**Product brief: tracked robot tank chassis for schools**

**Who and why**
- An education authority buys by tender for its secondary schools. Pupils learn driving, steering and sensing on one robust base, and add their own equipment.
- Bids are compared on price, so this is a cheap product. Schools mend it themselves, from spares.

**Goals**
- Carry 5 kg on a flat top, with at least 170 × 110 mm clear.
- Drive at 0.25 m/s on the level with full load, turn on the spot, and climb a 10° plywood ramp.
- Cross door thresholds and cable covers 15 mm high.
- Report how far each track has run.
- Show which end is the front with two lamps.
- Have its own motor control, and one switch that stops both tracks.

**Limits**
- At most 320 × 290 × 130 mm (length, width, height), to fit the schools' storage trays.
- At most 1.6 kg ready to run, without payload.
- Supply 7.4 V nominal, up to 20 W in normal driving; a 45-minute lesson on one charge.

**Must fit**
- The schools' 18650 cells: 18.4 mm across, 65 mm long, 2.5 Ah, charged outside the robot.
- Payload on M3 screws.
- A standard servo (body 40 × 20 mm, holes 48 × 10 mm apart) and a micro servo (body 23 × 12 mm, holes 28 mm apart), let into the top.

**Use and care**
- Indoors on vinyl, wood and short carpet; dust, and floors damp from mopping.
- Pupils stall it, bump it and lift it daily.
- A broken track must be mended with hand tools and small spares.

**Making**
- 2,000 a year, by a small maker of robot kits.
- The tooling budget covers only a few palm-sized tools.
- Assembly is by hand at benches.

**Design reasoning**

## What 6.6 kg on two tracks asks for

At the limits, 1.6 kg of robot and 5 kg of payload weigh 65 N. I take track drag as a tenth of that, 6.5 N.

- **Ramp:** 65 × sin 10° + 6.5 = 17.8 N. Pulling away at 0.5 m/s² adds 3.3 N, so each track must pull 10.5 N.
- **Turn on the spot:** with friction of 0.6, 118 mm of evenly loaded track on the floor and tracks 216 mm apart, scrubbing asks 0.6 × 65 × 118 / 4 / 216 = 5.3 N a side. With drag that is 8.6 N.
- **Ridge:** when the robot rocks over a threshold, one pair of wheels carries everything, 32.5 N each.

## Four choices that fix the layout

| Choice | Taken | Alternative | Why it loses |
|---|---|---|---|
| Track | Small pinned links | One rubber loop | A 616 mm loop needs a large tool, and one tear scraps it |
| Drive | Sprocket raised between the end wheels | Sprocket as an end wheel | It wraps far more teeth, but puts up to 32.5 N of floor load, and every bump, on the motor's 4 mm shaft |
| Wheels | Axles fixed to the frame | Sprung arms | Ten arms and springs, for floors that are flat but for 15 mm ridges |
| Frame | Deck and two side plates | One folded tray | A bent side would cost the school a whole frame |

Each side has three 50 mm wheels on the ground, 56 mm apart, and a raised wheel at the front. The track under that wheel is 27 mm above the floor, so a 15 mm threshold meets a sloping run. The rear wheel sets the tension.

## Pulling through two teeth

The raised sprocket has a price: the track wraps it by only 31°. At 18° a tooth, about two teeth pull. They stand 3 mm above the pin line, and their flanks are square to the link so that the pull does not lift the hinge off the tooth.

Twenty teeth at 7.7 mm pitch give a pitch radius of 24.6 mm and 154 mm of track a turn. The bought 25 mm gearmotor has a 75:1 gearbox and is rated 0.29 N m: 0.29 / 0.0246 = 11.8 N, against the 10.5 N needed. Its free speed on 7.4 V is 740° a second, or 0.32 m/s. Level drag takes 0.08 of the 0.76 N m stall torque on that supply, which leaves 0.28 m/s.

At the motor's 9 V rating the stall torque is 0.93 N m, a pull of 38 N. I size the track and sprocket for that. The pull acts 29.5 mm outside the output bush, so the bush sees 1.1 N m. Its wear is to be tested.

Each sprocket is two 2 mm discs held apart by three 25 mm posts. A steel hub on the shaft drives the inner disc by a flat; the posts take the torque to the outer one. The two motors lie end to end across the frame, with 15 mm between their encoder caps.

## A track made of 80 links

Each tooth enters a window in a link and pushes on the hinge barrels. The windows are 3.6 mm wide for 2 mm discs, 0.8 mm a side. Two guide horns on every link run in the groove of the road wheels with 0.4 mm of play.

The links are acetal. Nylon takes up water, and growth of only 0.5% would add 3 mm to the track, about a quarter of what the rear axle's 6 mm of travel can take up. Each steel pin grips one link and turns in the next.

## Wheels that clamp without loading the balls

A groove for the horns would need side slides in a one-piece wheel mould. Two cups, welded hub in hub with solvent, need only a straight pull. Each holds a 684 bearing.

An M4 screw clamps a stack to the side plate: inner ring, sleeve, inner ring, stand-off. The cups leave a 0.2 mm gap between their hub shoulders, so they close on the bearings and sleeve, and the clamp passes through the inner rings alone. The screw is 50 mm long and ends 0.8 mm beyond its nut; one of 60 mm would stand out 10.8 mm, where hands reach in for the cells and can be scratched.

The ridge load acts 30 mm from the plate: 32.5 × 30 = 0.98 N m. A nut at 0.8 N m gives about 0.8 / (0.2 × 0.004) = 1,000 N. On the stand-off's 8.4 mm foot that keeps the joint closed up to 1.3 N m. A jammed track can pull an end wheel toward the middle with about 75 N, or 2.2 N m; there the joint can gap at its edge. To stay closed it needs about 1,700 N, or 1.4 N m on the nut; whether the stack's narrow ends bear that must be worked out before release, then tested.

## Deck, plates and what hangs between them

The deck spans 116 mm between the plates' tabs. With 50 N along the middle and only 100 mm of its length working, 2 mm sheet sees 50 × 116 / 4 / 66.7 = 22 MPa and sags 0.35 mm. At 1 mm it would sag 2.8 mm. Its front edge is bent down to hold the lamps.

The battery box sits on the right plate and the driver board on the left one, clear of both servo windows. The two cells are in series behind a protection board. The driver limits each motor to 4.5 A, and a resettable fuse opens on a jammed track. The main switch cuts the supply to both bridges. Only the battery lead fits its socket. No cable crosses a moving joint.

## Materials and processes at 2,000 a year

| Pieces | Material | Process | What it asks of the shape |
|---|---|---|---|
| Deck, side plates | Aluminium 5052-H32, 2 mm | Laser cut, bent, anodised | 2 mm bend radius, no press tool |
| Sprocket discs | Aluminium 6061-T6, 2 mm | Laser cut, anodised | Flat, teeth in the outline |
| Drive hub | Stainless 303 | Turned, flat milled | Flat and set screws on one side |
| Wheel cups | ABS | Moulded | 1° draft, straight pull |
| Links, 320,000 | Acetal | Moulded | Parted at the pins, side cores for the holes |
| Pins, 320,000 | Stainless 304 | Cold headed | Made from wire of the neck's size |
| Stand-offs | Aluminium 6061-T6 | Turned, anodised | Round, one bore |
| Sleeves | Brass C360 | Turned | Both ends alike |
| Driver board | FR4 | Etched, parts placed | Flat, parts on one face |

Motors, bearings, posts, lamps, battery box, connectors and screws are bought.

## Building and mending

1. Fit lamps to the deck, board and battery box to their plates, then screw the plates under the deck.
2. Fit the motors from inside, then the sprockets.
3. Weld the wheels over their bearings and bolt them on.
4. Pin the links into three strips, lay them on, close the loop with three pins and slide the rear axle back.
5. Plug in the leads and snap in the cells.

To open a track, push out a pin at the front or rear, where the track runs beyond the side plate. One link and the two pins that hold it are the whole spare.

## Check against the brief

| Target | Verdict |
|---|---|
| 5 kg payload | Met by calculation for a centred payload: deck 22 MPa of the sheet's 193 MPa yield, axle joints stay closed on a straight crossing. Turning on a ridge adds side load, up to 0.6 × 32.5 × 31 = 0.6 N m, which opens them unless the nuts get the higher torque, and is to be tested |
| Clear top 170 × 110 | Met: 200 × 130 between the screw heads |
| 320 × 290 × 130 | Met: 282 × 260 × 113, with the rear axle fully back and screw heads included |
| 1.6 kg | Met by estimate, 1.4 kg; to be weighed |
| 0.25 m/s loaded | 0.28 by calculation at 7.4 V, but under 0.25 once the cells fall below about 6.6 V. If that comes within a lesson, the gearing must be faster, by a tenth at most to leave the ramp its 10.5 N; drag to be tested |
| Turn on the spot | 8.6 N of 11.8 N with the weight spread evenly, but 13.4 N if the first and last wheels on the ground carry it all. The motor stalls only at 31 N on 7.4 V, but its heating in repeated turns must be worked out; to be tested, also on carpet |
| 10° ramp | 10.5 N of 11.8 N by calculation; drag and grip to be tested, since hard links need friction of at least 0.18 to climb and 0.23 to pull away |
| 15 mm threshold | Room is there: 18 mm under the frame. The steepest tilt, 15 mm in 56, asks about 12 N a track, well under stall; grip to be tested |
| 20 W | Met on the level, where each track needs 3.3 N of its rated 11.8 N. Rated load takes about 19 W at 7.4 V, but 22 W on freshly charged cells at 8.4 V, where the controller must hold the motors to a mean of 7.4 V; stalls exceed it briefly |
| 45 minutes | 2.5 Ah / 2.6 A = 58 minutes at rated load; to be tested |
| Servos, M3 payload, cells | Met: windows 40.5 × 21 and 24 × 13 mm with screw slots for the ears at the spacings asked, 3.4 mm screw holes, 18.7 mm cell bays |
| Motor control, track travel, lamps, stop switch | Met in layout: a driver board, whose chips are listed but not drawn, an encoder on each motor, two lamps, one main switch. Missed on a ramp, where the tracks can roll on once it is off |
| Mending by hand | Access is there; the force to push a pin out is to be tested |
| Stalls, dust, damp, bumps, lifting | The driver limits stall current; lifted by the deck, the robot hangs 16 N on eight M3 screws; the rest is to be tested |
| Few, small tools | Met in number: moulds for two wheel cups and one link, and the pins' heading tools, all for pieces of 50 mm at most. Whether a palm-sized mould yields 320,000 links a year must be worked out |
| Low price | Not costed; pieces, tools and assembly must be priced before a bid |

The weak spots stay open. Only two teeth pull, and no spring takes up slack, so tension must be reset as the hinges wear; how often is to be settled by a wear run. The bearings have shields but no seals; if damp gets in, sealed ones of the same size must replace them. There is no brake: on a slope the gearing resists rolling, and a shorted motor helps only while the main switch is on. Switched off on the 10° ramp, the loaded robot is drawn down by 11.3 N against 6.5 N of drag, and may roll into a pupil. Before release the driver board must be made to short both motors whenever the supply is off, which the model's board does not do yet. To be worked out is a contact that closes without power, bears a motor's stall current and never shorts a bridge that is driving. A short alone only slows the robot: the 2.4 N left on each track is 0.059 N m at the sprocket, 8% of the stall torque, and lets it creep at 8% of its free speed, 0.025 m/s. Whether the gearing's friction then holds it still is to be tested; if not, it needs a brake.

design.py (build123d, millimetres) builds the pieces and their assembly, and ends with product, the parts list, where each made piece names the folder of its shop programs. Its other words: bodies: what moves as one, the first standing still; joins: how the copies of a body hold; joints: a tree, each at 0 in the pose drawn; couples: gears, screws, belts and cables; rolls: how it runs on the floor; cables: drawn only; order: each copy with the way it comes from, and how far; show: about six seconds of the product at work; along: threaded on before the wire is fixed; carries: the load of its use; yearly: how many are made in a year; spec: the ratings, loads, sizes and flows of such a product; drives: what moves each axis; tools: tool points with their payload; unit: two parts of one bought reducer or screw. Part 1 of 2:

FILE: design.py
"""Tracked robot chassis: a gold aluminium frame on two link tracks, each driven by a 25 mm gearmotor.

+x is the robot's left, -y its front, z up. The origin lies on the floor under the middle road wheels.
"""
import math
from functools import cache

from build123d import *


SIDES = {"left": 1, "right": -1}
LOW = (Align.CENTER, Align.CENTER, Align.MIN)
HIGH = (Align.CENTER, Align.CENTER, Align.MAX)

# Sheet metal
SHEET = 2
BEND_R = 2
M3_CLEAR = 3.4
M4_CLEAR = 4.3

# Deck; its holes are measured from its own middle
DECK_TOP = 110
DECK_Y = 9.5
DECK_L, DECK_W, DECK_CORNER = 200, 154, 10
DECK_SCREW_X, DECK_SCREW_YS = 68, (-64, -33, 33, 64)
FLANGE_W, FLANGE_L, FLANGE_CORNER, FLANGE_ANGLE = 102, 26, 10, 80
FLANGE_NECK = 1  # flat between the deck's edge and the bend
LAMP_X, LAMP_DROP, LAMP_HOLE = 29.5, 10.5, 12.3
SERVO_Y, SERVO_WINDOW, SERVO_EARS, SERVO_EAR_D = 8.5, (40.5, 21), (48, 10), 4  # standard servo
MICRO_Y, MICRO_WINDOW, MICRO_EARS, MICRO_EAR_D = -77, (24, 13), 28, 2.5  # micro servo
CABLE_HOLES = [(43, 0, 15), (0, 76, 14), (31, -73, 8), (36.5, -48, 8)]  # x either side, y, diameter
DECK_TAB_QUADS = [(63, 40), (63, 56.5)]  # these lie over the side plates' tabs
DECK_M3_QUADS = [(68, 10), *DECK_TAB_QUADS, (48.5, 40), (48.5, 56.5), (43.5, 33), (43.5, 63.5), (66, 90)]  # in all four quarters
DECK_M3_PAIRS = [(41, -80), (41, -16), (0, 27), (0, 53), (0, 63), (7, 58)]  # x either side, y
DECK_PILOT_D = 2.5
DECK_PILOT_PAIRS = [(3.3, 36), (10.3, 36), (17.3, 36), (10.3, 28.8), (10.3, 43.2), (0, 43.2), (20.5, -64), (20.5, -15.7)]
DECK_PILOTS = [(-26, -64), (-19, -50.5), (-19, -22.6), (-26, -15.7), (11, -39), (24, -59), (23.5, -38), (23.5, -31), (23.5, -22.6)]
DECK_SLOTS = [  # from, to, width; x either side
    ((-40, -90), (40, -90), 4), ((-40, 90), (40, 90), 4), ((-13.5, -46.5), (13.5, -46.5), 3),
    ((58, -10), (58, 10), 3), ((33, 22), (33, 43), 3), ((52.5, -88), (64, -76), 3), ((52.5, 88), (64, 76), 3)]

# Side plates, in y and z
PLATE_X = 78  # outer face
PLATE_FRONT, PLATE_REAR, PLATE_BOTTOM = -64, 83, 18
TAB_L = 50
TAB_W, TAB_CLEAR = 20, 4  # a payload's screws pass through the tabs too, and their nuts seat on them
NOSE_R, NOSE_ROOT, CHIN_Y = 8, 80, -62
TAIL_ROOT, TAIL_END, TAIL_TOP, TAIL_R, NOTCH_R = 58, 122, 42, 9, 4
TENSION_SLOT = 6  # the rear axle's travel takes up a link and a half
VENT_Y, VENT_Z, VENT_L, VENT_W, VENT_ANGLE, VENT_PITCH, VENT_GROUP_PITCH = -18, 50, 14.5, 2.6, 106, 8, 50
GRID_AT, GRID_PITCH, GRID_COUNT = (30, 84), (8, 7), (6, 2)  # holes for accessories
CLINCH_D = 4.2  # drilled for an M3 self-clinching stand-off

# Axes, in y and z
AXLE_Z, AXLE_PITCH = 31, 56
FRONT_AXLE = (-107, 58)
REAR_SLOT = (110, 33)
DRIVE_AXIS = (-24, 79)

# Track
TRACK_X, TRACK_W = 108, 42
LINKS, PITCH = 80, 7.7
TRACK_SAG, GROUND_LEAD = 4, 2.8  # the upper run hangs a little; the lower one leaves the floor just beyond the wheels
KNUCKLE_R, HINGE_GAP, SHOE_W, SHOE_TOP = 1.7, 0.25, 39, 1.1
OWN_KNUCKLES = [(-19.5, -16.75), (-10.25, -6.25), (-2, 2), (6.25, 10.25), (16.75, 19.5)]
FREE_KNUCKLES = [(-16.5, -10.5), (-6, -2.25), (2.25, 6), (10.5, 16.5)]
GATE_GAP = 0.6  # the shoe stands back from the next link's middle knuckle, which bears the gate's scar
RIB_TOP, RIB_ROOT_W, RIB_TOP_W, RIB_END_R = 4.3, 2.4, 1.6, 2
RIB_NOTCH_PITCH, RIB_NOTCH_R, RIB_NOTCH_DEPTH = 8.5, 1.2, 0.4
WINDOW_W, WINDOW_TOP = 3.6, 3.3  # for the sprocket's teeth: 0.8 a side takes the horns' play and the shaft's end play
HORN_PLAY, HORN_H, HORN_ROOT, HORN_TIP = 0.4, 4.5, (1.8, 3.4), (1.2, 1.2)  # guide horns between the wheels' rims
PIN_D, PIN_L, PIN_HEAD_D, PIN_HEAD_H, PIN_EDGE = 1.2, 39, 2.4, 0.6, 0.2
POINT_D, POINT_L = 0.5, 0.8  # the point finds holes that are 0.4 out of line; links pushed together are within HINGE_GAP
NECK_D, NECK_L, NECK_CONE, NECK_HOLE = 1.6, 2, 0.5, 1.52  # the pin's knurled neck bites into its own link's outer knuckle
PIN_SLIP, PIN_FREE = 1.3, 1.45  # the shank slides through its own link and turns in the last one
SLIP_Y, FREE_Y = (PIN_SLIP - PIN_D) / 2, PITCH - (PIN_FREE - PIN_D) / 2  # both holes lie inward by their play, so a taut track has the sprocket's pitch

# Road wheels; depths count from the rim's face
DRAFT = 1
WHEEL_D, WHEEL_WALL, WHEEL_FILLET = 50, 1.8, 0.5
OUTER_FACE_X, OUTER_RIM_W = 130, 10  # the rim's back edge stops the horns short of the outer sprocket disc
INNER_FACE_X, INNER_RIM_W = 89, 16.5
TYRE_R, TYRE_EDGE, TYRE_STEP = 22.3, 1, 1
GATE_FLAT = 0.15  # keeps the gate's scar below the tread
DISH_R, DISH_RIM, DISH_DEPTH = 21, 1.7, 3.7
PAD_R, PAD_DEPTH = 8.8, 3.2
HUB_HOLES, HUB_HOLE_R, HUB_HOLE_D = 6, 7, 1.4
WHEEL_RIBS, WHEEL_RIB_W, WHEEL_RIB_END = 6, 1, 7.5
BEARING_BORE, BEARING_D, BEARING_W, BEARING_RING = 4, 9, 4, 5.6  # 684 ZZ
SHIELD_BORE, SHIELD_D, SHIELD_SINK = 6, 7.4, 0.3
SEAT_D, MOUTH_D, SHOULDER_D, LAND = 8.92, 9.3, 7.4, 2.9  # a seat's land has no draft
OUTER_SEAT, INNER_SEAT = 8, 4.5  # depth of each bearing's face
OUTER_HUB_D, INNER_HUB_D = 11.8, 13.8
HUB_JOINT_X, SPIGOT_D, SPIGOT_L, SPIGOT_PLAY = 111, 10.3, 6, 0.15  # solvent-welded
JOINT_GAP = 0.2  # the cups close on their bearings and the sleeve, not on each other, so the axle's clamp cannot load the balls
SLEEVE_D, SLEEVE_NOSE = 7, 1  # the hub's bore centres the sleeve within its lead-in
AXLE_BORE, STANDOFF_D, STANDOFF_NOSE, STANDOFF_CONE = 4.1, 9, 1.5, 1.7
AXLE_SCREW_L = 50  # ends just beyond its nut, where hands reach in for the cells
OUTER_BEARING_X = OUTER_FACE_X - OUTER_SEAT - BEARING_W
INNER_BEARING_X = INNER_FACE_X + INNER_SEAT
STANDOFF_L = INNER_BEARING_X - PLATE_X
SLEEVE_L = OUTER_BEARING_X - INNER_BEARING_X - BEARING_W
HORN_XS = (INNER_FACE_X + INNER_RIM_W + HORN_PLAY + HORN_ROOT[0] / 2 - TRACK_X, OUTER_FACE_X - OUTER_RIM_W - HORN_PLAY - HORN_ROOT[0] / 2 - TRACK_X)

# Sprockets
TEETH, TOOTH_H, TOOTH_TIP_W, TOOTH_SEAT_R = 20, 3, 0.8, 1.95
FLANK_ANGLE, FLANK_L = 0, 0.6  # only two teeth pull: square to its link, a flank keeps a lone knuckle with a friction of 0.1, however slack the track
PITCH_R = PITCH / 2 / math.sin(math.pi / TEETH)
SPROCKET_ANGLE = 105  # of the marked spoke, from +y toward +z
POST_R, POST_L, POST_AF, POST_THREAD = 10, 25, 4.7, 8
SPOKE_WINDOW_RS, SPOKE_WINDOW_ANGLE, SPOKE_WINDOW_CORNER = (12, 18.5), 72, 1.5
MARKER_R, MARKER_D = 16, 2.5  # lines up the teeth of the two discs
HUB_X, HUB_D, HUB_FLAT, HUB_FLAT_FROM, HUB_PLAY = 81, 10, 4, 12, 0.3
HUB_BORE, HUB_PILOT_D, HUB_REAM_SHORT = 4.02, 3.8, 0.15  # reamed for the motor's shaft, up to the shaft's chamfer
HUB_THREAD_L, HUB_TAP_DRILL, HUB_DRILL_L = 10, 3.3, 12.5  # M4
SET_SCREW_ZS, SET_SCREW_L = (3, 7.5), 4
INNER_DISC_X, OUTER_DISC_X = TRACK_X - POST_L / 2 - SHEET, TRACK_X + POST_L / 2
HUB_L = OUTER_DISC_X - HUB_X
CHAMFER = 0.3

# 25GA-370 gearmotor: two M3 holes 17 apart, pilot 7, shaft 4 with a flat; depths count from its face
GEARBOX_D, GEARBOX_L, CAN_D, CAN_L, CAP_D, CAP_L = 25, 23, 24.4, 30.8, 26, 14.7
MOTOR_HOLES, PILOT_D, PILOT_L, PILOT_HOLE = 17, 7, 2.5, 7.3
SHAFT_D, SHAFT_L, SHAFT_FLAT, SHAFT_FLAT_L = 4, 14.5, 1.5, 8
FACE_T, CASE_WALL, CASE_FLOOR, GEAR_PIN_D = 5, 1.2, 2.5, 1.5
STAGES = [(0.3, 9, 27), (0.3, 9, 27), (0.3, 9, 27), (0.35, 9, 25)]  # module, pinion's and wheel's teeth: 75 to 1
STAGE_DEPTHS = (20.4, 17.4, 14.4, 10.4, 5.1)  # where each stage begins, and the last one ends
ROTOR_SHAFT_D, ARMATURE_D, ARMATURE_L, COMMUTATOR_D, CAN_END, CAN_WALL = 2, 15, 18, 4.5, 2, 0.7
CAP_WALL, ENCODER_BOARD_T, MAGNET_D, MAGNET_T, MAGNET_Z = 1.2, 1.2, 13, 3, 7
CAP_SOCKET_R, CAP_SOCKET_Z = 15, 4.5
MOTOR_X = PLATE_X - SHEET
CAP_X = MOTOR_X - GEARBOX_L - CAN_L
HUB_BORE_L = MOTOR_X + SHAFT_L - HUB_X  # the bore's floor stops on the shaft's end, with the teeth in the middle of their windows
CENTRES = [m * (small + large) / 2 for m, small, large in STAGES]

# Lamps: 8 mm LEDs in chrome holders M12 x 0.75
BEZEL_D, BEZEL_H, BEZEL_MOUTH, BEZEL_THREAD, BEZEL_PITCH, BEZEL_L = 16, 5, 13.5, 12, 0.75, 10
LED_D, LED_TIP, LED_FLANGE_D, LED_BACK, LED_LEGS, LED_LEG_END = 8, 4.5, 9, -6.5, 2.54, -15
LAMP_NUT_AF, LAMP_NUT_H = 14, 2.5

# Battery box for two 18650 cells, flat on the right plate's inner face, clear of the servos and of a payload's screws
BOX_AT, BOX_SIZE, BOX_WALL, BOX_SCREW_X, BOX_WELL_D = (36, 69), (77, 41, 17), 1.3, 31, 6
CELL_D, CELL_L, CELL_Y, BAY_D, BUTTON_H = 18.4, 65, 9.9, 18.7, 1.2
LIP_L, LIP_CATCH = 26, 0.4  # on both sides of each cell
PROTECTOR_SIZE = (38, 15, 3.4)
CELL_Z = BOX_WALL + CELL_D / 2
BOX_INSIDE = BOX_SIZE[0] - 2 * BOX_WALL
RIVET_D, RIVET_HEAD_D, TAG_T, TAG_W = 2.5, 4, 0.5, 6
RIVET_OUT = 2 * TAG_T

# Driver board, upright on the left plate's inner face; its x points up, its y to the rear and its parts inboard
BOARD_AT, BOARD_STANDOFF, BOARD_T = (37, 64), 10, 1.6
BOARD_W, BOARD_FRONT, BOARD_REAR, BOARD_CORNER = 50, -41, 59, 2
BOARD_HOLES, BOARD_HOLE_D = (40, 72), 3.2
CONNECTORS = {  # poles, pitch, socket width beyond the outer poles, socket depth and height, plug's head
    "battery": (2, 5, 2.6, 5.2, 10.7, 7),  # XT30; no other socket takes its plug
    "power": (2, 3.96, 1.95, 8.5, 10.9, 2),  # JST VH
    "encoder": (4, 2, 1.95, 4.5, 6, 2),  # JST PH
    "lamp": (2, 2, 1.95, 4.5, 6, 2),  # JST PH
    "motor": (6, 2, 1.95, 4.5, 6, 2)}  # Molex Micro-Lock Plus 2.0; the motor is ordered with it, since a PH contact bears only 2 A
SOCKET_WALL, PLUG_KEY, PLUG_GRIP = 0.6, 1, 0.04
MOTOR_SOCKET_AT, ENCODER_SOCKET_X, LAMP_SOCKET_X, SIGNAL_SOCKET_YS = (11.5, -33), 9, 20, (0, 8)
SOCKETS_AT = {  # the robot's left first
    "battery": [(-13, 25)],
    "power": [(way * MOTOR_SOCKET_AT[0], MOTOR_SOCKET_AT[1]) for way in (-1, 1)],
    "encoder": [(ENCODER_SOCKET_X, y) for y in SIGNAL_SOCKET_YS],
    "lamp": [(LAMP_SOCKET_X, y) for y in SIGNAL_SOCKET_YS]}
SWITCH_AT, SWITCH_PITCH, TAG_HOLE, BATTERY_HOLE = (-16.5, 50), 4.7, 1.7, 1.8  # its row of tags
SWITCH_SIZE, SLIDER_SIZE, SLIDER_TRAVEL = (12.7, 6.6, 6.4), (3.9, 5, 3.9), 2.2  # SS-12D11
CLIPS_AT, CLIP_BORE, CLIP_DROP = [(0, -32, -90), (31.5, -21, 0)], 7.5, 5.5  # x, y and turn under the deck, for the lamps' leads


def polar(r, degrees, about=(0, 0)):
    return about[0] + r * math.cos(math.radians(degrees)), about[1] + r * math.sin(math.radians(degrees))


def either_side(x, y):
    return [(x, y), (-x, y)] if x else [(0, y)]


def lean(depth):
    """What the draft takes off a radius over that depth."""
    return depth * math.tan(math.radians(DRAFT))


def tangent(a, b):
    """Direction of the outward normal where a band runs anticlockwise from circle a to circle b."""
    dy, dz = b[0] - a[0], b[1] - a[1]
    return math.degrees(math.atan2(dz, dy) - math.acos((a[2] - b[2]) / math.hypot(dy, dz))) % 360


def hinges_for(rear_y):
    """The track's pins, from the sprocket forward and round, with the rear axle at rear_y; the last should meet the first."""
    flat = WHEEL_D / 2 + KNUCKLE_R
    wrap = math.hypot(flat, PITCH / 2)
    rounds = [(*DRIVE_AXIS, PITCH_R), (*FRONT_AXLE, wrap), (-AXLE_PITCH - GROUND_LEAD, AXLE_Z, flat),
              (AXLE_PITCH + GROUND_LEAD, AXLE_Z, flat), (rear_y, REAR_SLOT[1], wrap), (*DRIVE_AXIS, PITCH_R)]
    path, angle = [], SPROCKET_ANGLE - 360 / TEETH
    for a, b in zip(rounds, rounds[1:]):
        leave = tangent(a, b)
        path += [polar(a[2], angle + (leave - angle) % 360 * k / 200, a) for k in range(200)]
        start, end, sag = polar(a[2], leave, a), polar(b[2], leave, b), TRACK_SAG * (a is rounds[-2])
        path += [polar(-sag * math.sin(math.pi * k / 200) ** 2, leave, [u + (v - u) * k / 200 for u, v in zip(start, end)]) for k in range(200)]
        angle = leave
    path += [polar(PITCH_R, angle + k / 4, DRIVE_AXIS) for k in range(720)]
    pins = [path[0]]
    for a, b in zip(path, path[1:]):
        near, far = math.dist(a, pins[-1]), math.dist(b, pins[-1])
        if far >= PITCH and len(pins) <= LINKS:
            pins.append(tuple(u + (v - u) * (PITCH - near) / (far - near) for u, v in zip(a, b)))
    return pins


def tensioned():
    """The rear axle is slid back in its slot until the track closes."""
    slack, taut = REAR_SLOT[0] - TENSION_SLOT / 2, REAR_SLOT[0] + TENSION_SLOT / 2
    for _ in range(20):
        middle = (slack + taut) / 2
        pins = hinges_for(middle)
        slack, taut = (middle, taut) if pins[-1][0] < pins[0][0] else (slack, middle)
    return middle, pins[:LINKS]


REAR_Y, HINGES = tensioned()
AXLES = [FRONT_AXLE, *[(k * AXLE_PITCH, AXLE_Z) for k in (-1, 0, 1)], (REAR_Y, REAR_SLOT[1])]


# Frame

@cache
def deck_face():
    """The flat of the deck with its holes, up to the flange's bend."""
    with BuildSketch() as face:
        RectangleRounded(DECK_W, DECK_L, DECK_CORNER)
        with Locations((0, -DECK_L / 2)):
            Rectangle(FLANGE_W, 2 * FLANGE_NECK)
        with Locations((0, SERVO_Y)):
            RectangleRounded(*SERVO_WINDOW, 1, mode=Mode.SUBTRACT)
            with GridLocations(1, SERVO_EARS[1], 1, 2):
                SlotCenterToCenter(SERVO_EARS[0], SERVO_EAR_D, mode=Mode.SUBTRACT)
        with Locations((0, MICRO_Y)):
            RectangleRounded(*MICRO_WINDOW, 1, mode=Mode.SUBTRACT)
            SlotCenterToCenter(MICRO_EARS, MICRO_EAR_D, mode=Mode.SUBTRACT)
        for x, y, d in CABLE_HOLES:
            with Locations(either_side(x, y)):
                Circle(d / 2, mode=Mode.SUBTRACT)
        quads = [(x, way * y) for x, y in DECK_M3_QUADS for way in (1, -1)]
        with Locations([p for at in quads + DECK_M3_PAIRS + [(DECK_SCREW_X, y) for y in DECK_SCREW_YS] for p in either_side(*at)]):
            Circle(M3_CLEAR / 2, mode=Mode.SUBTRACT)
        with Locations([p for at in DECK_PILOT_PAIRS for p in either_side(*at)] + DECK_PILOTS):
            Circle(DECK_PILOT_D / 2, mode=Mode.SUBTRACT)
        for a, b, width in DECK_SLOTS:
            for way in (1, -1) if a[0] + b[0] else (1,):
                SlotCenterPoint((way * (a[0] + b[0]) / 2, (a[1] + b[1]) / 2), (way * b[0], b[1]), width, mode=Mode.SUBTRACT)
    return face.sketch


@cache
def flange_face():
    """The lamp flange beyond its bend; it hangs toward -y."""
    with BuildSketch() as face:
        Rectangle(FLANGE_W, FLANGE_L, align=(Align.CENTER, Align.MAX))
        fillet(face.vertices().group_by(Axis.Y)[0], FLANGE_CORNER)
        with Locations(either_side(LAMP_X, -LAMP_DROP)):
            Circle(LAMP_HOLE / 2, mode=Mode.SUBTRACT)
    return face.sketch


FLANGE_ROOT = -DECK_L / 2 - FLANGE_NECK
FLANGE_BACK = Pos(0, FLANGE_ROOT, -BEND_R) * Rot(FLANGE_ANGLE, 0, 0) * Pos(0, 0, BEND_R)


def make_deck():
    """Underside at z = 0."""
    with BuildPart() as deck:
        extrude(deck_face(), SHEET)
        with BuildSketch(Plane.XZ.offset(-FLANGE_ROOT)):
            Rectangle(FLANGE_W, SHEET, align=(Align.CENTER, Align.MIN))
        revolve(axis=Axis((0, FLANGE_ROOT, -BEND_R), (1, 0, 0)), revolution_arc=FLANGE_ANGLE)
        extrude(FLANGE_BACK * flange_face(), SHEET)
    return deck.part


TAB_ROOT = DECK_TOP - 2 * SHEET - BEND_R
TAB_YS = (PLATE_FRONT + TAB_L / 2, PLATE_REAR - TAB_L / 2)
TAB_FLAT = TAB_W - SHEET - BEND_R
TAB_START_X = PLATE_X - SHEET - BEND_R
BOX_HOLES = [(BOX_AT[0] + way * BOX_SCREW_X, BOX_AT[1]) for way in (1, -1)]
BOARD_POSTS = [(BOARD_AT[0] + along * BOARD_HOLES[1] / 2, BOARD_AT[1] + up * BOARD_HOLES[0] / 2) for along in (-1, 1) for up in (-1, 1)]


@cache
def plate_face():
    """The upright of a side plate, up to its tabs' bend; the sketch's x and y are the robot's y and z."""
    nose = (*FRONT_AXLE, NOSE_R)
    nose_top = polar(NOSE_R, tangent((PLATE_FRONT, NOSE_ROOT, 0), nose), nose)
    nose_low = polar(NOSE_R, tangent(nose, (CHIN_Y, PLATE_BOTTOM, 0)), nose)
    gap = (PLATE_FRONT + TAB_L, PLATE_REAR - TAB_L)
    with BuildSketch() as face:
        with BuildLine():
            Polyline(nose_low, (CHIN_Y, PLATE_BOTTOM), (TAIL_END, PLATE_BOTTOM), (TAIL_END, TAIL_TOP), (PLATE_REAR, TAIL_ROOT), (PLATE_REAR, TAB_ROOT),
                     (gap[1], TAB_ROOT), (gap[1], TAB_ROOT - SHEET / 2), (gap[0], TAB_ROOT - SHEET / 2), (gap[0], TAB_ROOT),
                     (PLATE_FRONT, TAB_ROOT), (PLATE_FRONT, NOSE_ROOT), nose_top)
            ThreePointArc(nose_top, polar(NOSE_R, 180, nose), nose_low)
        make_face()
        fillet(face.vertices().group_by(Axis.X)[-1], TAIL_R)
        fillet([face.vertices().sort_by_distance((*at, 0))[0] for at in ((PLATE_REAR, TAIL_ROOT), (PLATE_FRONT, NOSE_ROOT), (CHIN_Y, PLATE_BOTTOM))], NOTCH_R)
        with Locations(AXLES[:-1]):
            Circle(M4_CLEAR / 2, mode=Mode.SUBTRACT)
        with Locations(REAR_SLOT):
            SlotCenterToCenter(TENSION_SLOT, M4_CLEAR, mode=Mode.SUBTRACT)
        with Locations(DRIVE_AXIS):
            Circle(PILOT_HOLE / 2, mode=Mode.SUBTRACT)
            with GridLocations(MOTOR_HOLES, 1, 2, 1):
                Circle(M3_CLEAR / 2, mode=Mode.SUBTRACT)
        with Locations((VENT_Y, VENT_Z)), GridLocations(VENT_GROUP_PITCH, 1, 3, 1), GridLocations(VENT_PITCH, 1, 3, 1):
            SlotOverall(VENT_L, VENT_W, rotation=VENT_ANGLE, mode=Mode.SUBTRACT)
        with Locations(GRID_AT), GridLocations(*GRID_PITCH, *GRID_COUNT):
            Circle(DECK_PILOT_D / 2, mode=Mode.SUBTRACT)
    return face.sketch


@cache
def tabs_face():
    """Both tabs beyond their bend; they point toward +y."""
    with BuildSketch() as face:
        with Locations([(y, TAB_FLAT / 2) for y in TAB_YS]):
            Rectangle(TAB_L, TAB_FLAT)
        fillet(face.vertices().group_by(Axis.Y)[-1], 1)
        with Locations([(DECK_Y + y, TAB_START_X - DECK_SCREW_X) for y in DECK_SCREW_YS]):
            Circle(M3_CLEAR / 2, mode=Mode.SUBTRACT)
        with Locations([(DECK_Y + way * y, TAB_START_X - x) for x, y in DECK_TAB_QUADS for way in (1, -1)]):
            Circle(TAB_CLEAR / 2, mode=Mode.SUBTRACT)
    return face.sketch


@cache
def side_plate():
    """Inner face at x = 0; the tabs point to -x."""
    with BuildPart() as plate:
        extrude(Plane.YZ * plate_face(), SHEET, dir=(1, 0, 0))
        with BuildSketch(Plane.XY.offset(TAB_ROOT)):
            with Locations([(SHEET / 2, y) for y in TAB_YS]):
                Rectangle(SHEET, TAB_L)
        revolve(axis=Axis((-BEND_R, 0, TAB_ROOT), (0, -1, 0)), revolution_arc=90)
        extrude(Plane((-BEND_R, 0, TAB_ROOT + BEND_R), (0, 1, 0), (0, 0, 1)) * tabs_face(), SHEET, dir=(0, 0, 1))
    return plate.part


def make_left_plate():
    """Carries the driver board."""
    with BuildPart() as plate:
        add(side_plate())
        with BuildSketch(Plane.YZ), Locations(BOARD_POSTS):
            Circle(CLINCH_D / 2)
        extrude(amount=SHEET, mode=Mode.SUBTRACT)
    return plate.part


def make_right_plate():
    """Carries the battery box."""
    with BuildPart() as plate:
        mirror(side_plate(), Plane.YZ)
        with BuildSketch(Plane.YZ), Locations(BOX_HOLES):
            Circle(M3_CLEAR / 2)
        extrude(amount=-SHEET, mode=Mode.SUBTRACT)
    return plate.part


# Track

def hinge_mouths():
    """The lead-ins where a pin enters each row of knuckles."""
    with BuildPart() as mouths:
        for spans, y, hole in ((OWN_KNUCKLES, 0, NECK_HOLE), (FREE_KNUCKLES, FREE_Y, PIN_FREE)):
            with Locations(Plane.YZ.offset(spans[-1][1])), Locations((y, 0)):
                Cone(hole / 2, hole / 2 + CHAMFER, CHAMFER, align=HIGH)
    return mouths.part


def make_link():
    """x across, outboard positive; its own pin at y = 0, the next link's at y = PITCH; the tread faces +z."""
    middle, shoe_h = PITCH / 2, KNUCKLE_R + SHOE_TOP
    rows = ((OWN_KNUCKLES, 0), (FREE_KNUCKLES, PITCH))
    with BuildPart() as rib:
        with BuildSketch(Plane.YZ):
            Polygon((middle - RIB_ROOT_W / 2, 0), (middle + RIB_ROOT_W / 2, 0), (middle + RIB_TOP_W / 2, RIB_TOP), (middle - RIB_TOP_W / 2, RIB_TOP), align=None)
        extrude(amount=TRACK_W / 2, both=True)
        with BuildSketch(Plane.XZ.offset(-middle)) as outline:
            Trapezoid(TRACK_W, RIB_TOP, 90 - 3 * DRAFT, align=(Align.CENTER, Align.MIN))
            fillet(outline.vertices().group_by(Axis.Y)[-1], RIB_END_R)
            with Locations((0, RIB_TOP + RIB_NOTCH_R - RIB_NOTCH_DEPTH)), GridLocations(RIB_NOTCH_PITCH, 1, 3, 1):
                Circle(RIB_NOTCH_R, mode=Mode.SUBTRACT)
        extrude(amount=RIB_ROOT_W, both=True, mode=Mode.INTERSECT)
    with BuildPart() as link:
        # shoe, with a web out to each knuckle
        with BuildSketch(Plane.XY.offset(-KNUCKLE_R)):
            with Locations((0, middle)):
                Rectangle(SHOE_W, PITCH - 2 * (KNUCKLE_R + HINGE_GAP))
            for spans, y in rows:
                for x0, x1 in spans:
                    with Locations(((x0 + x1) / 2, (y + middle) / 2)):
                        Rectangle(x1 - x0, middle)
        extrude(amount=shoe_h)
        add(rib.part)
        # windows for the sprocket's teeth
        with Locations([(x, y, -KNUCKLE_R) for x, y in either_side((POST_L + SHEET) / 2, middle)]):
            Box(WINDOW_W, PITCH, KNUCKLE_R + WINDOW_TOP, align=LOW, mode=Mode.SUBTRACT)
        # knuckles and their pin holes
        for spans, y in rows:
            for x0, x1 in spans:
                with Locations(((x0 + x1) / 2, y, 0)):
                    Cylinder(KNUCKLE_R, x1 - x0, rotation=(0, 90, 0))
        with BuildSketch(Plane.YZ):
            for y, hole in ((SLIP_Y, PIN_SLIP), (FREE_Y, PIN_FREE)):
                with Locations((y, 0)):
                    Circle(hole / 2)
        extrude(amount=TRACK_W / 2, both=True, mode=Mode.SUBTRACT)
        with BuildSketch(Plane.YZ.offset(OWN_KNUCKLES[-1][0])):
            Circle(NECK_HOLE / 2)
        extrude(amount=TRACK_W / 2, mode=Mode.SUBTRACT)
        add(hinge_mouths(), mode=Mode.SUBTRACT)
        # guide horns
        for x in HORN_XS:
            for size, depth in ((HORN_ROOT, 0), (HORN_TIP, HORN_H)):
                with BuildSketch(Plane((x, middle, -KNUCKLE_R - depth))):
                    Rectangle(*size)
            loft(ruled=True)
        # room for the next link's gate scar, between the middle two free knuckles
        with Locations((0, PITCH, 0)):
            Box(FREE_KNUCKLES[2][0] - FREE_KNUCKLES[1][1], 2 * (KNUCKLE_R + GATE_GAP), 2 * HORN_H, mode=Mode.SUBTRACT)
    return link.part


def make_pin():
    """The head bears on z = 0; the neck under it is knurled."""
    with BuildPart() as pin:
        Cylinder(PIN_D / 2, PIN_L - POINT_L, align=HIGH)
        with Locations((0, 0, -PIN_L)):
            Cone(POINT_D / 2, PIN_D / 2, POINT_L, align=LOW)
        Cylinder(NECK_D / 2, NECK_L, align=HIGH)
        with Locations((0, 0, -NECK_L)):
            Cone(PIN_D / 2, NECK_D / 2, NECK_CONE, align=HIGH)
        Cylinder(PIN_HEAD_D / 2, PIN_HEAD_H, align=LOW)
        fillet(pin.edges().sort_by(Axis.Z)[-1], PIN_EDGE)
    return pin.part


# Road wheels

def wheel_cup(rim_w, hub_d, seat, hub_end):
    """A dished cup with its rim's face at z = 0, and a bearing seat from that side. hub_end: the hub's outline (r, z), from its outside round to its bore."""
    rim_r, back = WHEEL_D / 2, -DISH_DEPTH - WHEEL_WALL
    skirt_r = rim_r - WHEEL_WALL
    with BuildPart() as cup:
        with BuildSketch(Plane.XZ) as section:
            Polygon((rim_r, -rim_w), (rim_r - lean(rim_w), 0), (TYRE_R, 0), (TYRE_R - 0.3, -TYRE_STEP), (DISH_R + 0.3, -TYRE_STEP), (DISH_R, -DISH_RIM),
                    (PAD_R + 0.5, -DISH_DEPTH), (PAD_R, -PAD_DEPTH), (MOUTH_D / 2 + CHAMFER, -PAD_DEPTH), (MOUTH_D / 2, -PAD_DEPTH - CHAMFER),
                    (SEAT_D / 2, LAND - seat - BEARING_W), (SEAT_D / 2, -seat - BEARING_W), (SHOULDER_D / 2, -seat - BEARING_W), *hub_end[::-1],
                    (hub_d / 2, back), (PAD_R, back), (skirt_r - lean(rim_w), -DISH_RIM - WHEEL_WALL + 0.3), (skirt_r, -rim_w), align=None)
            fillet(section.vertices().group_by(Axis.Y)[-1].sort_by(Axis.X)[-1], TYRE_EDGE)
            for corner in ((skirt_r, -DISH_RIM - WHEEL_WALL), (hub_d / 2, back)):
                fillet(section.vertices().sort_by_distance((*corner, 0))[0], WHEEL_FILLET)
        revolve(axis=Axis.Z)
    with BuildPart() as rib:
        with BuildSketch(Plane.YZ.offset(hub_d / 2 - 0.5)):
            with Locations((0, -WHEEL_RIB_END)):
                Trapezoid(WHEEL_RIB_W + 2 * lean(WHEEL_RIB_END), WHEEL_RIB_END - DISH_RIM, 90 - DRAFT, rotation=180, align=(Align.CENTER, Align.MAX))
        extrude(amount=skirt_r - hub_d / 2 + 1)
        with BuildSketch(Plane.XZ):
            Polygon((0, -WHEEL_RIB_END), (rim_r, -WHEEL_RIB_END), (rim_r, -DISH_RIM - 0.5), (PAD_R, back + 0.5), (0, back + 0.5), align=None)
        extrude(amount=WHEEL_RIB_W, both=True, mode=Mode.INTERSECT)
    with BuildPart() as ribbed:
        add(cup.part)
        with PolarLocations(0, WHEEL_RIBS):
            add(rib.part)
        split(bisect_by=Plane((rim_r - GATE_FLAT, 0, -rim_w), z_dir=(1, 0, lean(1))), keep=Keep.BOTTOM)
    return ribbed.part


def make_outer_wheel():
    joint = OUTER_FACE_X - HUB_JOINT_X - JOINT_GAP
    end = joint + SPIGOT_L
    with BuildPart() as wheel:
        add(wheel_cup(OUTER_RIM_W, OUTER_HUB_D, OUTER_SEAT, [
            (OUTER_HUB_D / 2 - lean(joint - DISH_DEPTH - WHEEL_WALL), -joint), (SPIGOT_D / 2, -joint), (SPIGOT_D / 2 - lean(SPIGOT_L - CHAMFER), -end + CHAMFER),
            (SPIGOT_D / 2 - lean(SPIGOT_L) - CHAMFER, -end), (SHOULDER_D / 2 + lean(end - OUTER_SEAT - BEARING_W), -end)]))
        with PolarLocations(HUB_HOLE_R, HUB_HOLES, start_angle=180 / HUB_HOLES):
            Hole(HUB_HOLE_D / 2)
    return wheel.part


def make_inner_wheel():
    joint, socket_r = HUB_JOINT_X - INNER_FACE_X, (SPIGOT_D + SPIGOT_PLAY) / 2
    floor = joint - SPIGOT_L - 0.5
    with BuildPart() as wheel:
        add(wheel_cup(INNER_RIM_W, INNER_HUB_D, INNER_SEAT, [
            (INNER_HUB_D / 2 - lean(joint - DISH_DEPTH - WHEEL_WALL), -joint), (socket_r + CHAMFER / 2, -joint), (socket_r, -joint + CHAMFER),
            (socket_r - lean(SPIGOT_L), -floor), (SHOULDER_D / 2 + lean(floor - INNER_SEAT - BEARING_W), -floor)]))
    return wheel.part


def make_axle_standoff():
    """Holds the wheel off the plate; its nose bears on the inner ring only."""
    shoulder = STANDOFF_L - STANDOFF_NOSE
    with BuildPart() as standoff:
        with BuildSketch(Plane.XZ):
            Polygon((AXLE_BORE / 2, 0), (STANDOFF_D / 2 - CHAMFER, 0), (STANDOFF_D / 2, CHAMFER), (STANDOFF_D / 2, shoulder - STANDOFF_CONE),
                    (BEARING_RING / 2, shoulder), (BEARING_RING / 2, STANDOFF_L), (AXLE_BORE / 2 + CHAMFER, STANDOFF_L), (AXLE_BORE / 2, STANDOFF_L - CHAMFER), align=None)
        revolve(axis=Axis.Z)
    return standoff.part


def make_sleeve():
    """Lies between the two inner rings and takes the axle's clamp; both ends are alike."""
    end = [(AXLE_BORE / 2, CHAMFER), (AXLE_BORE / 2 + CHAMFER, 0), (BEARING_RING / 2, 0), (SLEEVE_D / 2, SLEEVE_NOSE)]
    with BuildPart() as sleeve:
        with BuildSketch(Plane.XZ):
            Polygon(*end, *[(r, SLEEVE_L - z) for r, z in end[::-1]], align=None)
        revolve(axis=Axis.Z)
    return sleeve.part


# Sprockets

def disc_face(inner):
    """A tooth gap and the marked spoke lie on +x."""
    half = 180 / TEETH
    chord = PITCH_R * math.cos(math.radians(half))
    seat = (PITCH_R + TOOTH_SEAT_R - KNUCKLE_R, 0)
    tip_r, tip_angle = math.hypot(chord + TOOTH_H, TOOTH_TIP_W / 2), half - math.degrees(math.atan2(TOOTH_TIP_W / 2, chord + TOOTH_H))
    tip = polar(tip_r, tip_angle)
    slope = half + FLANK_ANGLE
    root = polar(TOOTH_SEAT_R, 90 + slope, seat)
    shoulder = polar(FLANK_L, slope, root)
    with BuildSketch() as gap:
        with BuildLine():
            ThreePointArc((root[0], -root[1]), (seat[0] - TOOTH_SEAT_R, 0), root)
            mirror([Line(root, shoulder), TangentArc(shoulder, tip, tangent=polar(1, slope)), Polyline(tip, (tip_r + 1, tip[1]), (tip_r + 1, 0))], Plane.XZ)
        make_face()
    with BuildSketch() as window:
        with BuildLine():
            ends = [[polar(r, way * SPOKE_WINDOW_ANGLE / 2) for way in (-1, 0, 1)] for r in SPOKE_WINDOW_RS]
            for arc in ends:
                ThreePointArc(*arc)
            for k in (0, 2):
                Line(ends[0][k], ends[1][k])
        make_face()
        fillet(window.vertices(), SPOKE_WINDOW_CORNER)
    with BuildSketch() as centre:
        Circle((HUB_D + HUB_PLAY if inner else M4_CLEAR) / 2)
        with Locations((HUB_FLAT + HUB_PLAY / 2, 0)):
            Rectangle(HUB_D, HUB_D, align=(Align.MIN, Align.CENTER), mode=Mode.SUBTRACT)
    with BuildSketch() as face:
        Circle(tip_r)
        with PolarLocations(0, TEETH):
            add(gap.sketch, mode=Mode.SUBTRACT)
        with PolarLocations(0, 3, start_angle=60):
            add(window.sketch, mode=Mode.SUBTRACT)
        with PolarLocations(POST_R, 3):
            Circle(M3_CLEAR / 2, mode=Mode.SUBTRACT)
        with Locations((MARKER_R, 0)):
            Circle(MARKER_D / 2, mode=Mode.SUBTRACT)
        add(centre.sketch, mode=Mode.SUBTRACT)
    return face.sketch


def make_inner_disc():
    with BuildPart() as disc:
        extrude(disc_face(True), SHEET)
    return disc.part


def make_outer_disc():
    with BuildPart() as disc:
        extrude(disc_face(False), SHEET)
    return disc.part


def make_hub():
    """The motor's shaft enters at z = 0; the set screws and the driving flat lie on +x."""
    with BuildPart() as hub:
        Cylinder(HUB_D / 2, HUB_L, align=LOW)
        chamfer(hub.edges().filter_by(GeomType.CIRCLE), CHAMFER)
        Cylinder(HUB_PILOT_D / 2, HUB_BORE_L, align=LOW, mode=Mode.SUBTRACT)
        Cylinder(HUB_BORE / 2, HUB_BORE_L - HUB_REAM_SHORT, align=LOW, mode=Mode.SUBTRACT)
        Cone(HUB_BORE / 2 + CHAMFER, HUB_BORE / 2, CHAMFER, align=LOW, mode=Mode.SUBTRACT)
        with Locations((0, 0, HUB_L)):
            Cylinder(2, HUB_THREAD_L, align=HIGH, mode=Mode.SUBTRACT)  # M4
            Cylinder(HUB_TAP_DRILL / 2, HUB_DRILL_L, align=HIGH, mode=Mode.SUBTRACT)
        with Locations((HUB_FLAT, 0, HUB_FLAT_FROM)):
            Box(HUB_D, HUB_D, HUB_L, align=(Align.MIN, Align.CENTER, Align.MIN), mode=Mode.SUBTRACT)
        with BuildSketch(Plane.YZ), Locations([(0, z) for z in SET_SCREW_ZS]):
            Circle(1.5)  # M3
        extrude(amount=HUB_D, mode=Mode.SUBTRACT)
    return hub.part


def make_board():
    with BuildPart() as board:
        with BuildSketch():
            with Locations((0, (BOARD_FRONT + BOARD_REAR) / 2)):
                RectangleRounded(BOARD_W, BOARD_REAR - BOARD_FRONT, BOARD_CORNER)
            with GridLocations(*BOARD_HOLES, 2, 2):
                Circle(BOARD_HOLE_D / 2, mode=Mode.SUBTRACT)
            for kind, hole in (("power", TAG_HOLE), ("battery", BATTERY_HOLE)):
                with Locations(SOCKETS_AT[kind]), GridLocations(CONNECTORS[kind][1], 1, 2, 1):
                    Circle(hole / 2, mode=Mode.SUBTRACT)
            with Locations(SWITCH_AT), GridLocations(SWITCH_PITCH, 1, 3, 1):
                Circle(TAG_HOLE / 2, mode=Mode.SUBTRACT)
        extrude(amount=BOARD_T)
    return board.part


# Bought parts

def ring(outside, bore, length):
    with BuildPart() as part:
        Cylinder(outside / 2, length, align=LOW)
        Hole(bore / 2)
    return part.part


def hexagon(across_flats, bore, length):
    with BuildPart() as part:
        with BuildSketch():
            RegularPolygon(across_flats / 2, 6, major_radius=False)
            Circle(bore / 2, mode=Mode.SUBTRACT)
        extrude(amount=length)
    return part.part


def make_outer_ring():
    """With its shields, which lie below its faces."""
    with BuildPart() as outer:
        add(ring(BEARING_D, SHIELD_D, BEARING_W))
        with Locations((0, 0, SHIELD_SINK)):
            add(ring(SHIELD_D, SHIELD_BORE, BEARING_W - 2 * SHIELD_SINK))
    return outer.part


def make_lock_nut():
    """M3 with a nylon insert."""
    with BuildPart() as nut:
        add(hexagon(5.5, 3, 2.4))
        with Locations((0, 0, 2.4)):
            Cone(2.6, 2.2, 1.6, align=LOW)
        Hole(1.5)
    return nut.part


def cap_screw(d, length):
    head_d, key = {3: (5.5, 2.5), 4: (7, 3)}[d]
    with BuildPart() as screw:
        Cylinder(head_d / 2, d, align=LOW)
        chamfer(screw.edges().sort_by(Axis.Z)[-1], d / 10)
        Cylinder(d / 2, length, align=HIGH)
        with BuildSketch(Plane.XY.offset(d)):
            RegularPolygon(key / 2, 6, major_radius=False)
        extrude(amount=-0.55 * d, mode=Mode.SUBTRACT)
    return screw.part


def pan_screw(length):
    with BuildPart() as screw:
        Cylinder(2.8, 2.4, align=LOW)
        fillet(screw.edges().sort_by(Axis.Z)[-1], 1.2)
        Cylinder(1.5, length, align=HIGH)
        with Locations((0, 0, 2.4)), PolarLocations(0, 2, angular_range=180):
            Box(3, 0.6, 1.3, align=HIGH, mode=Mode.SUBTRACT)
    return screw.part


def make_set_screw():
    with BuildPart() as screw:
        Cylinder(1.5, SET_SCREW_L, align=HIGH)
        with BuildSketch():
            RegularPolygon(0.75, 6, major_radius=False)
        extrude(amount=-1.5, mode=Mode.SUBTRACT)
    return screw.part


def beside(pin, reach, radius):
    """The next gear's pin: at that reach from the last one, and at that radius from the motor's axis."""
    r = math.hypot(*pin)
    return polar(radius, math.degrees(math.atan2(pin[1], pin[0]) + math.acos((r * r + radius * radius - reach * reach) / (2 * r * radius))))


GEAR_PINS = [polar(CENTRES[0], 90)]
for stage in (1, 2):
    GEAR_PINS.append(beside(GEAR_PINS[-1], CENTRES[stage], CENTRES[3]))


def toothing(stage, large):
    """A pinion or wheel of the gearbox."""
    # the teeth are left off: it is its pitch cylinder
    module, *teeth = STAGES[stage]
    with BuildPart() as gear:
        with Locations((0, 0, -STAGE_DEPTHS[stage] + 0.6 * large)):
            Cylinder(module * teeth[large] / 2 - 0.02, STAGE_DEPTHS[stage] - STAGE_DEPTHS[stage + 1] - 0.6 * large, align=LOW)
    return gear.part


def make_gearbox_face():
    with BuildPart() as face:
        Cylinder(GEARBOX_D / 2, FACE_T, align=HIGH)
        chamfer(face.edges().filter_by(GeomType.CIRCLE), CHAMFER)
        Hole(PILOT_D / 2)
        with GridLocations(MOTOR_HOLES, 1, 2, 1):
            Hole(1.5)  # M3
    return face.part


def make_gearbox_case():
    with BuildPart() as case:
        with Locations((0, 0, -GEARBOX_L)):
            Cylinder(GEARBOX_D / 2, GEARBOX_L - FACE_T, align=LOW)
            chamfer(case.edges().filter_by(GeomType.CIRCLE), CHAMFER)
            Hole(ROTOR_SHAFT_D)
        with Locations((0, 0, CASE_FLOOR - GEARBOX_L)):
            Cylinder(GEARBOX_D / 2 - CASE_WALL, GEARBOX_L, align=LOW, mode=Mode.SUBTRACT)
            with Locations(GEAR_PINS):
                Cylinder(GEAR_PIN_D / 2, GEARBOX_L - CASE_FLOOR - FACE_T, align=LOW)
    return case.part


def make_cluster_gear(stage):
    """The wheel of one stage with the pinion of the next."""
    with BuildPart() as gear:
        add([toothing(stage, True), toothing(stage + 1, False)])
        Hole(GEAR_PIN_D / 2 + 0.02, GEARBOX_L)
    return gear.part


def make_motor_pinion():
    with BuildPart() as pinion:
        add(toothing(0, False))
        Hole(ROTOR_SHAFT_D / 2, GEARBOX_L)
    return pinion.part


def make_output_shaft():
    with BuildPart() as shaft:
        with Locations((0, 0, SHAFT_L)):
            Cylinder(SHAFT_D / 2, SHAFT_L + STAGE_DEPTHS[-1], align=HIGH)
        chamfer(shaft.edges().sort_by(Axis.Z)[-1], CHAMFER)
        add(toothing(3, True))
        with Locations((SHAFT_FLAT, 0, SHAFT_L)):
            Box(SHAFT_D, SHAFT_D, SHAFT_FLAT_L, align=(Align.MIN, Align.CENTER, Align.MAX), mode=Mode.SUBTRACT)
    return shaft.part


def make_motor_can():
    """The can with its two field magnets, brushes and end plates; its rear end lies at z = 0."""
    inside = CAN_D / 2 - CAN_WALL
    with BuildPart() as can:
        Cylinder(CAN_D / 2, CAN_L, align=LOW)
        with Locations((0, 0, CAN_END)):
            Cylinder(inside, CAN_L - 2 * CAN_END, align=LOW, mode=Mode.SUBTRACT)
            with PolarLocations((inside + COMMUTATOR_D / 2) / 2, 2):
                Box(inside - COMMUTATOR_D / 2 - 0.05, 2, 4, align=LOW)
        with BuildSketch(Plane.XY.offset(CAN_L - 2 * CAN_END)):
            Circle(inside)
            Circle(ARMATURE_D / 2 + 0.4, mode=Mode.SUBTRACT)
            Rectangle(CAN_D, CAN_D / 4, mode=Mode.SUBTRACT)
        extrude(amount=-ARMATURE_L)
        with Locations((0, 0, CAN_L - 3)), PolarLocations(CAN_D / 2, 4, start_angle=45):
            Box(0.8, 3, 1.5, mode=Mode.SUBTRACT)  # stakes that hold the magnets
        Hole(ROTOR_SHAFT_D / 2 + 0.02)
    return can.part


def make_motor_rotor():
    """Three wound poles and the commutator; z as for the can."""
    with BuildPart() as rotor:
        with BuildSketch(Plane.XY.offset(CAN_L - 2 * CAN_END)):
            Circle(ARMATURE_D / 2)
            with PolarLocations(ARMATURE_D / 2, 3):
                SlotOverall(ARMATURE_D / 2, 1.5, mode=Mode.SUBTRACT)
        extrude(amount=-ARMATURE_L)
        with Locations((0, 0, CAN_END + 0.1)):
            Cylinder(COMMUTATOR_D / 2, CAN_L - 2 * CAN_END - 0.2, align=LOW)
        with Locations((0, 0, -MAGNET_Z - MAGNET_T)):
            Cylinder(ROTOR_SHAFT_D / 2, MAGNET_Z + MAGNET_T + CAN_L + GEARBOX_L - STAGE_DEPTHS[1], align=LOW)
    return rotor.part


def socket_size(kind):
    poles, pitch, rim, depth, high, _ = CONNECTORS[kind]
    return (poles - 1) * pitch + 2 * rim, depth, high


def plug_stem(kind, play=0.0):
    """The part of a plug inside its socket, with the rib that keys it; the socket stands on z = 0."""
    wide, deep, high = socket_size(kind)
    with BuildPart() as stem:
        with BuildSketch(Plane.XY.offset(high)):
            Rectangle(wide - 2 * SOCKET_WALL + play, deep - 2 * SOCKET_WALL + play)
            Rectangle(PLUG_KEY + play, deep / 2 + play, align=(Align.CENTER, Align.MIN))
        extrude(amount=1.5 - high)
    return stem.part


def make_socket(kind):
    # a keyed shroud of the catalogue's outer size, without its posts and latch
    with BuildPart() as socket:
        Box(*socket_size(kind), align=LOW)
        add(plug_stem(kind, -PLUG_GRIP), mode=Mode.SUBTRACT)
    return socket.part


def make_plug(kind):
    wide, deep, high = socket_size(kind)
    with BuildPart() as plug:
        add(plug_stem(kind))
        with Locations((0, 0, high)):
            Box(wide, deep, CONNECTORS[kind][-1], align=LOW)
    return plug.part


CAP_SOCKET = Location(Plane((socket_size("motor")[2] - CAP_SOCKET_R, 0, -CAP_SOCKET_Z), (0, 1, 0), (-1, 0, 0)))


def make_encoder_cap():
    """On the motor's rear end, which lies at z = 0; its socket faces -x."""
    wide, deep, high = socket_size("motor")
    with BuildPart() as cap:
        Cylinder(CAP_D / 2, CAP_L, align=HIGH)
        fillet(cap.edges().sort_by(Axis.Z)[0], CAP_WALL)
        Cylinder(CAP_D / 2 - CAP_WALL, CAP_L - CAP_WALL, align=HIGH, mode=Mode.SUBTRACT)
        with Locations(CAP_SOCKET):
            Box(wide + 1, deep + 1, high, align=LOW)
            add(plug_stem("motor", -PLUG_GRIP), mode=Mode.SUBTRACT)
    return cap.part


def make_encoder_board():
    """Soldered to the motor's tags; two Hall sensors stand a quarter turn apart beside the magnet."""
    with BuildPart() as board:
        Cylinder(CAP_D / 2 - CAP_WALL, ENCODER_BOARD_T, align=HIGH)
        Hole(ROTOR_SHAFT_D)
        with PolarLocations(MAGNET_D / 2 + 1.5, 2, start_angle=-45, angular_range=180):
            Box(1.5, 4, MAGNET_Z + MAGNET_T, align=HIGH)
    return board.part


def make_lamp_holder():
    """A chrome reflector with a threaded shank; it bears on z = 0."""
    with BuildPart() as holder:
        with BuildSketch(Plane.XZ):
            Polygon((BEZEL_THREAD / 2, -BEZEL_L), (BEZEL_THREAD / 2, 0), (BEZEL_D / 2, 0), (BEZEL_D / 2, BEZEL_H - 0.7), (BEZEL_D / 2 - 0.7, BEZEL_H),
                    (BEZEL_MOUTH / 2, BEZEL_H), (LED_D / 2, -1), (LED_D / 2, LED_BACK + 1.5), (LED_FLANGE_D / 2, LED_BACK + 1.5), (LED_FLANGE_D / 2, -BEZEL_L), align=None)
        revolve(axis=Axis.Z)
    return holder.part


def make_led():
    with BuildPart() as led:
        with Locations((0, 0, LED_BACK)):
            Cylinder(LED_D / 2, LED_TIP - LED_BACK, align=LOW)
            fillet(led.edges().sort_by(Axis.Z)[-1], LED_D / 2 - 0.1)
            Cylinder(LED_FLANGE_D / 2, 1.5, align=LOW)
            with GridLocations(LED_LEGS, 1, 2, 1):
                Box(0.6, 0.6, LED_BACK - LED_LEG_END, align=HIGH)
    return led.part


def make_lamp_bung():
    """Holds the LED in its holder and parts its legs."""
    with BuildPart() as bung:
        with Locations((0, 0, LED_BACK)):
            Cylinder(LED_FLANGE_D / 2, BEZEL_L + LED_BACK, align=HIGH)
        with Locations((0, 0, -BEZEL_L)):
            Cylinder(BEZEL_THREAD / 2 - 0.7, 1.5, align=HIGH)
        with GridLocations(LED_LEGS, 1, 2, 1):
            Hole(0.5)
    return bung.part


def make_battery_box():
    """Its back lies at z = 0; each cell snaps in between a lip on the long wall and one on the divider."""
    long, wide, high = BOX_SIZE
    with BuildPart() as box:
        Box(long, wide, high, align=LOW)
        fillet(box.edges().filter_by(Axis.Z), BOX_WALL)
        with Locations([(0, way * CELL_Y, BOX_WALL) for way in (1, -1)]):
            Box(BOX_INSIDE, CELL_D - 2 * LIP_CATCH, high, align=LOW, mode=Mode.SUBTRACT)
            with GridLocations((BOX_INSIDE + LIP_L) / 2, 1, 2, 1):
                Box((BOX_INSIDE - LIP_L) / 2, BAY_D, high, align=LOW, mode=Mode.SUBTRACT)
        with Locations([(0, way * CELL_Y, CELL_Z) for way in (1, -1)]):
            Cylinder(BAY_D / 2, BOX_INSIDE - 1, rotation=(0, 90, 0), mode=Mode.SUBTRACT)
            Cylinder(RIVET_D / 2, long, rotation=(0, 90, 0), mode=Mode.SUBTRACT)
        with Locations([(x, y, BOX_WALL) for x, y in either_side(BOX_SCREW_X, 0)]):
            Cylinder(BOX_WELL_D / 2, high, align=LOW, mode=Mode.SUBTRACT)
            Hole(M3_CLEAR / 2)
    return box.part


def contact(base_d, tip_d, high):
    """Riveted through the box's end wall, whose inside lies at z = 0."""
    with BuildPart() as part:
        # the minus contact is a conical coil spring, drawn solid at its fitted length
        Cone(base_d / 2, tip_d / 2, high, align=LOW)
        Cylinder(RIVET_D / 2, BOX_WALL + TAG_T, align=HIGH)
        with Locations((0, 0, -BOX_WALL - TAG_T)):
            Cylinder(RIVET_HEAD_D / 2, RIVET_OUT - TAG_T, align=HIGH)
    return part.part


def make_box_strap():
    """Puts the two cells in series."""
    with BuildPart() as strap:
        with BuildSketch():
            SlotCenterToCenter(2 * CELL_Y, TAG_W)
            with GridLocations(2 * CELL_Y, 1, 2, 1):
                Circle(RIVET_D / 2, mode=Mode.SUBTRACT)
        extrude(amount=TAG_T)
    return strap.part

def make_protector():
    """The box's 2S protection board in its sleeve; its B+ and B- pads, at z = 0, are soldered to the rivets of both end contacts."""
    with BuildPart() as protector:
        Box(*PROTECTOR_SIZE, align=LOW)
        fillet(protector.edges().group_by(Axis.Z)[-1], 1)
    return protector.part


def make_cell():
    with BuildPart() as cell:
        Cylinder(CELL_D / 2, CELL_L - 1.2, align=LOW)
        chamfer(cell.edges().filter_by(GeomType.CIRCLE), 0.4)
        Cylinder(3.3, CELL_L, align=LOW)
    return cell.part


def make_switch():
    """A right-angle slide switch, set to on; it stands on z = 0, its tags lie on the x axis and its slider points to +y."""
    with BuildPart() as switch:
        with Locations((0, 1, 0)):
            Box(*SWITCH_SIZE, align=(Align.CENTER, Align.MIN, Align.MIN))
        with Locations((-SLIDER_TRAVEL / 2, 1 + SWITCH_SIZE[1], SWITCH_SIZE[2] / 2)):
            Box(*SLIDER_SIZE, align=(Align.CENTER, Align.MIN, Align.CENTER))
    return switch.part


def make_cable_clip():
    """Self-adhesive; its pad lies at z = 0."""
    with BuildPart() as clip:
        Box(12, 10, 1, align=LOW)
        with BuildSketch(Plane.XZ), Locations((0, CLIP_DROP)):
            Circle(CLIP_DROP - 0.5)
            Circle(CLIP_BORE / 2, mode=Mode.SUBTRACT)
            Rectangle(CLIP_BORE, 1, align=(Align.MIN, Align.CENTER), mode=Mode.SUBTRACT)
        extrude(amount=2.5, both=True)
    return clip.part


# Places

def across(side, x, axis, turn=0, way=1):
    """On an axis (y, z), x from the middle on that side; +z points outboard (inboard if way is -1), and +x lies at turn from the rear toward the top."""
    return Location(Plane((side * x, *axis), (0, *polar(1, turn)), (side * way, 0, 0)))


def on_axles(x, way=1):
    return [across(side, x, axle, way=way) for side in SIDES.values() for axle in AXLES]


def on_drives(x, turn=SPROCKET_ANGLE):
    return [across(side, x, DRIVE_AXIS, turn) for side in SIDES.values()]


def on_posts(x, way=1):
    return [across(side, x, polar(POST_R, SPROCKET_ANGLE + 120 * k, DRIVE_AXIS), way=way) for side in SIDES.values() for k in range(3)]


def link_places(side):
    pins = HINGES[::-side]
    return [Location(Plane((side * TRACK_X, *a), (side, 0, 0), (0, side * (a[1] - b[1]), side * (b[0] - a[0])))) for a, b in zip(pins, pins[1:] + pins[:1])]


DECK = Pos(0, DECK_Y, DECK_TOP - SHEET)
FACE_DOWN = Rot(0, 180, 0)
DECK_SCREWS = [DECK * Pos(side * DECK_SCREW_X, y) for side in SIDES.values() for y in DECK_SCREW_YS]
LAMPS = [DECK * FLANGE_BACK * Pos(side * LAMP_X, -LAMP_DROP, SHEET) for side in SIDES.values()]
LINK_PLACES = [place for side in SIDES.values() for place in link_places(side)]
GEARBOXES, CAPS = on_drives(MOTOR_X, 0), on_drives(CAP_X, 0)
BOX = across(SIDES["right"], MOTOR_X, BOX_AT, way=-1)
BOX_ENDS = [BOX * Rot(0, 0, turn) * Pos(0, CELL_Y, CELL_Z) * Rot(0, 90, 0) for turn in (0, 180)]  # the middle of each bay; +z toward its plus
PROTECTOR = BOX * Location(Plane((BOX_SIZE[0] / 2 + RIVET_OUT, 0, BOX_SIZE[2] / 2), (0, 1, 0), (1, 0, 0)))
BOARD = across(SIDES["left"], PLATE_X - BOARD_STANDOFF, BOARD_AT, 90, -1)
SOCKETS = {kind: [BOARD * Pos(*at, BOARD_T) for at in spots] for kind, spots in SOCKETS_AT.items()}
CLIPS = [DECK * Pos(x, y) * Rot(0, 0, turn) * FACE_DOWN for x, y, turn in CLIPS_AT]

if __name__ == "__main__":
    link, pin, outer_wheel, inner_wheel = make_link(), make_pin(), make_outer_wheel(), make_inner_wheel()
    axle_standoff, sleeve, inner_disc, outer_disc, hub = make_axle_standoff(), make_sleeve(), make_inner_disc(), make_outer_disc(), make_hub()
    inner_ring, outer_ring = ring(BEARING_RING, BEARING_BORE, BEARING_W), make_outer_ring()
    m3x8, axle_screw, end_screw, pan_m3x6, pan_m3x8, set_screw = cap_screw(3, 8), cap_screw(4, AXLE_SCREW_L), cap_screw(4, 10), pan_screw(6), pan_screw(8), make_set_screw()
    deck_screw, m3_nut = cap_screw(3, 10), make_lock_nut()
    m4_nut, post, lamp_nut = hexagon(7, 4, 3.2), hexagon(POST_AF, 3, POST_L), hexagon(LAMP_NUT_AF, BEZEL_THREAD, LAMP_NUT_H)
    gearbox_face, gearbox_case, bush, output_shaft = make_gearbox_face(), make_gearbox_case(), ring(PILOT_D, SHAFT_D + 0.04, FACE_T + PILOT_L), make_output_shaft()
    gears, pinion, can, rotor = [make_cluster_gear(stage) for stage in range(3)], make_motor_pinion(), make_motor_can(), make_motor_rotor()
    encoder_board, magnet, encoder_cap = make_encoder_board(), ring(MAGNET_D, ROTOR_SHAFT_D, MAGNET_T), make_encoder_cap()
    lamp_holder, led, lamp_bung, cell, clip = make_lamp_holder(), make_led(), make_lamp_bung(), make_cell(), make_cable_clip()
    button, spring, tag = contact(7, 5, BUTTON_H), contact(9, 5, BOX_INSIDE - CELL_L - BUTTON_H), ring(TAG_W, RIVET_D, TAG_T)
    board_standoff = ring(CLINCH_D, 3, BOARD_STANDOFF)
    socket, plug = {kind: make_socket(kind) for kind in SOCKETS}, {kind: make_plug(kind) for kind in CONNECTORS}
    assembly = Compound(children=[
        DECK * make_deck(),  # Deck-1
        Pos(MOTOR_X, 0, 0) * make_left_plate(),  # Left side plate-1
        Pos(-MOTOR_X, 0, 0) * make_right_plate(),  # Right side plate-1
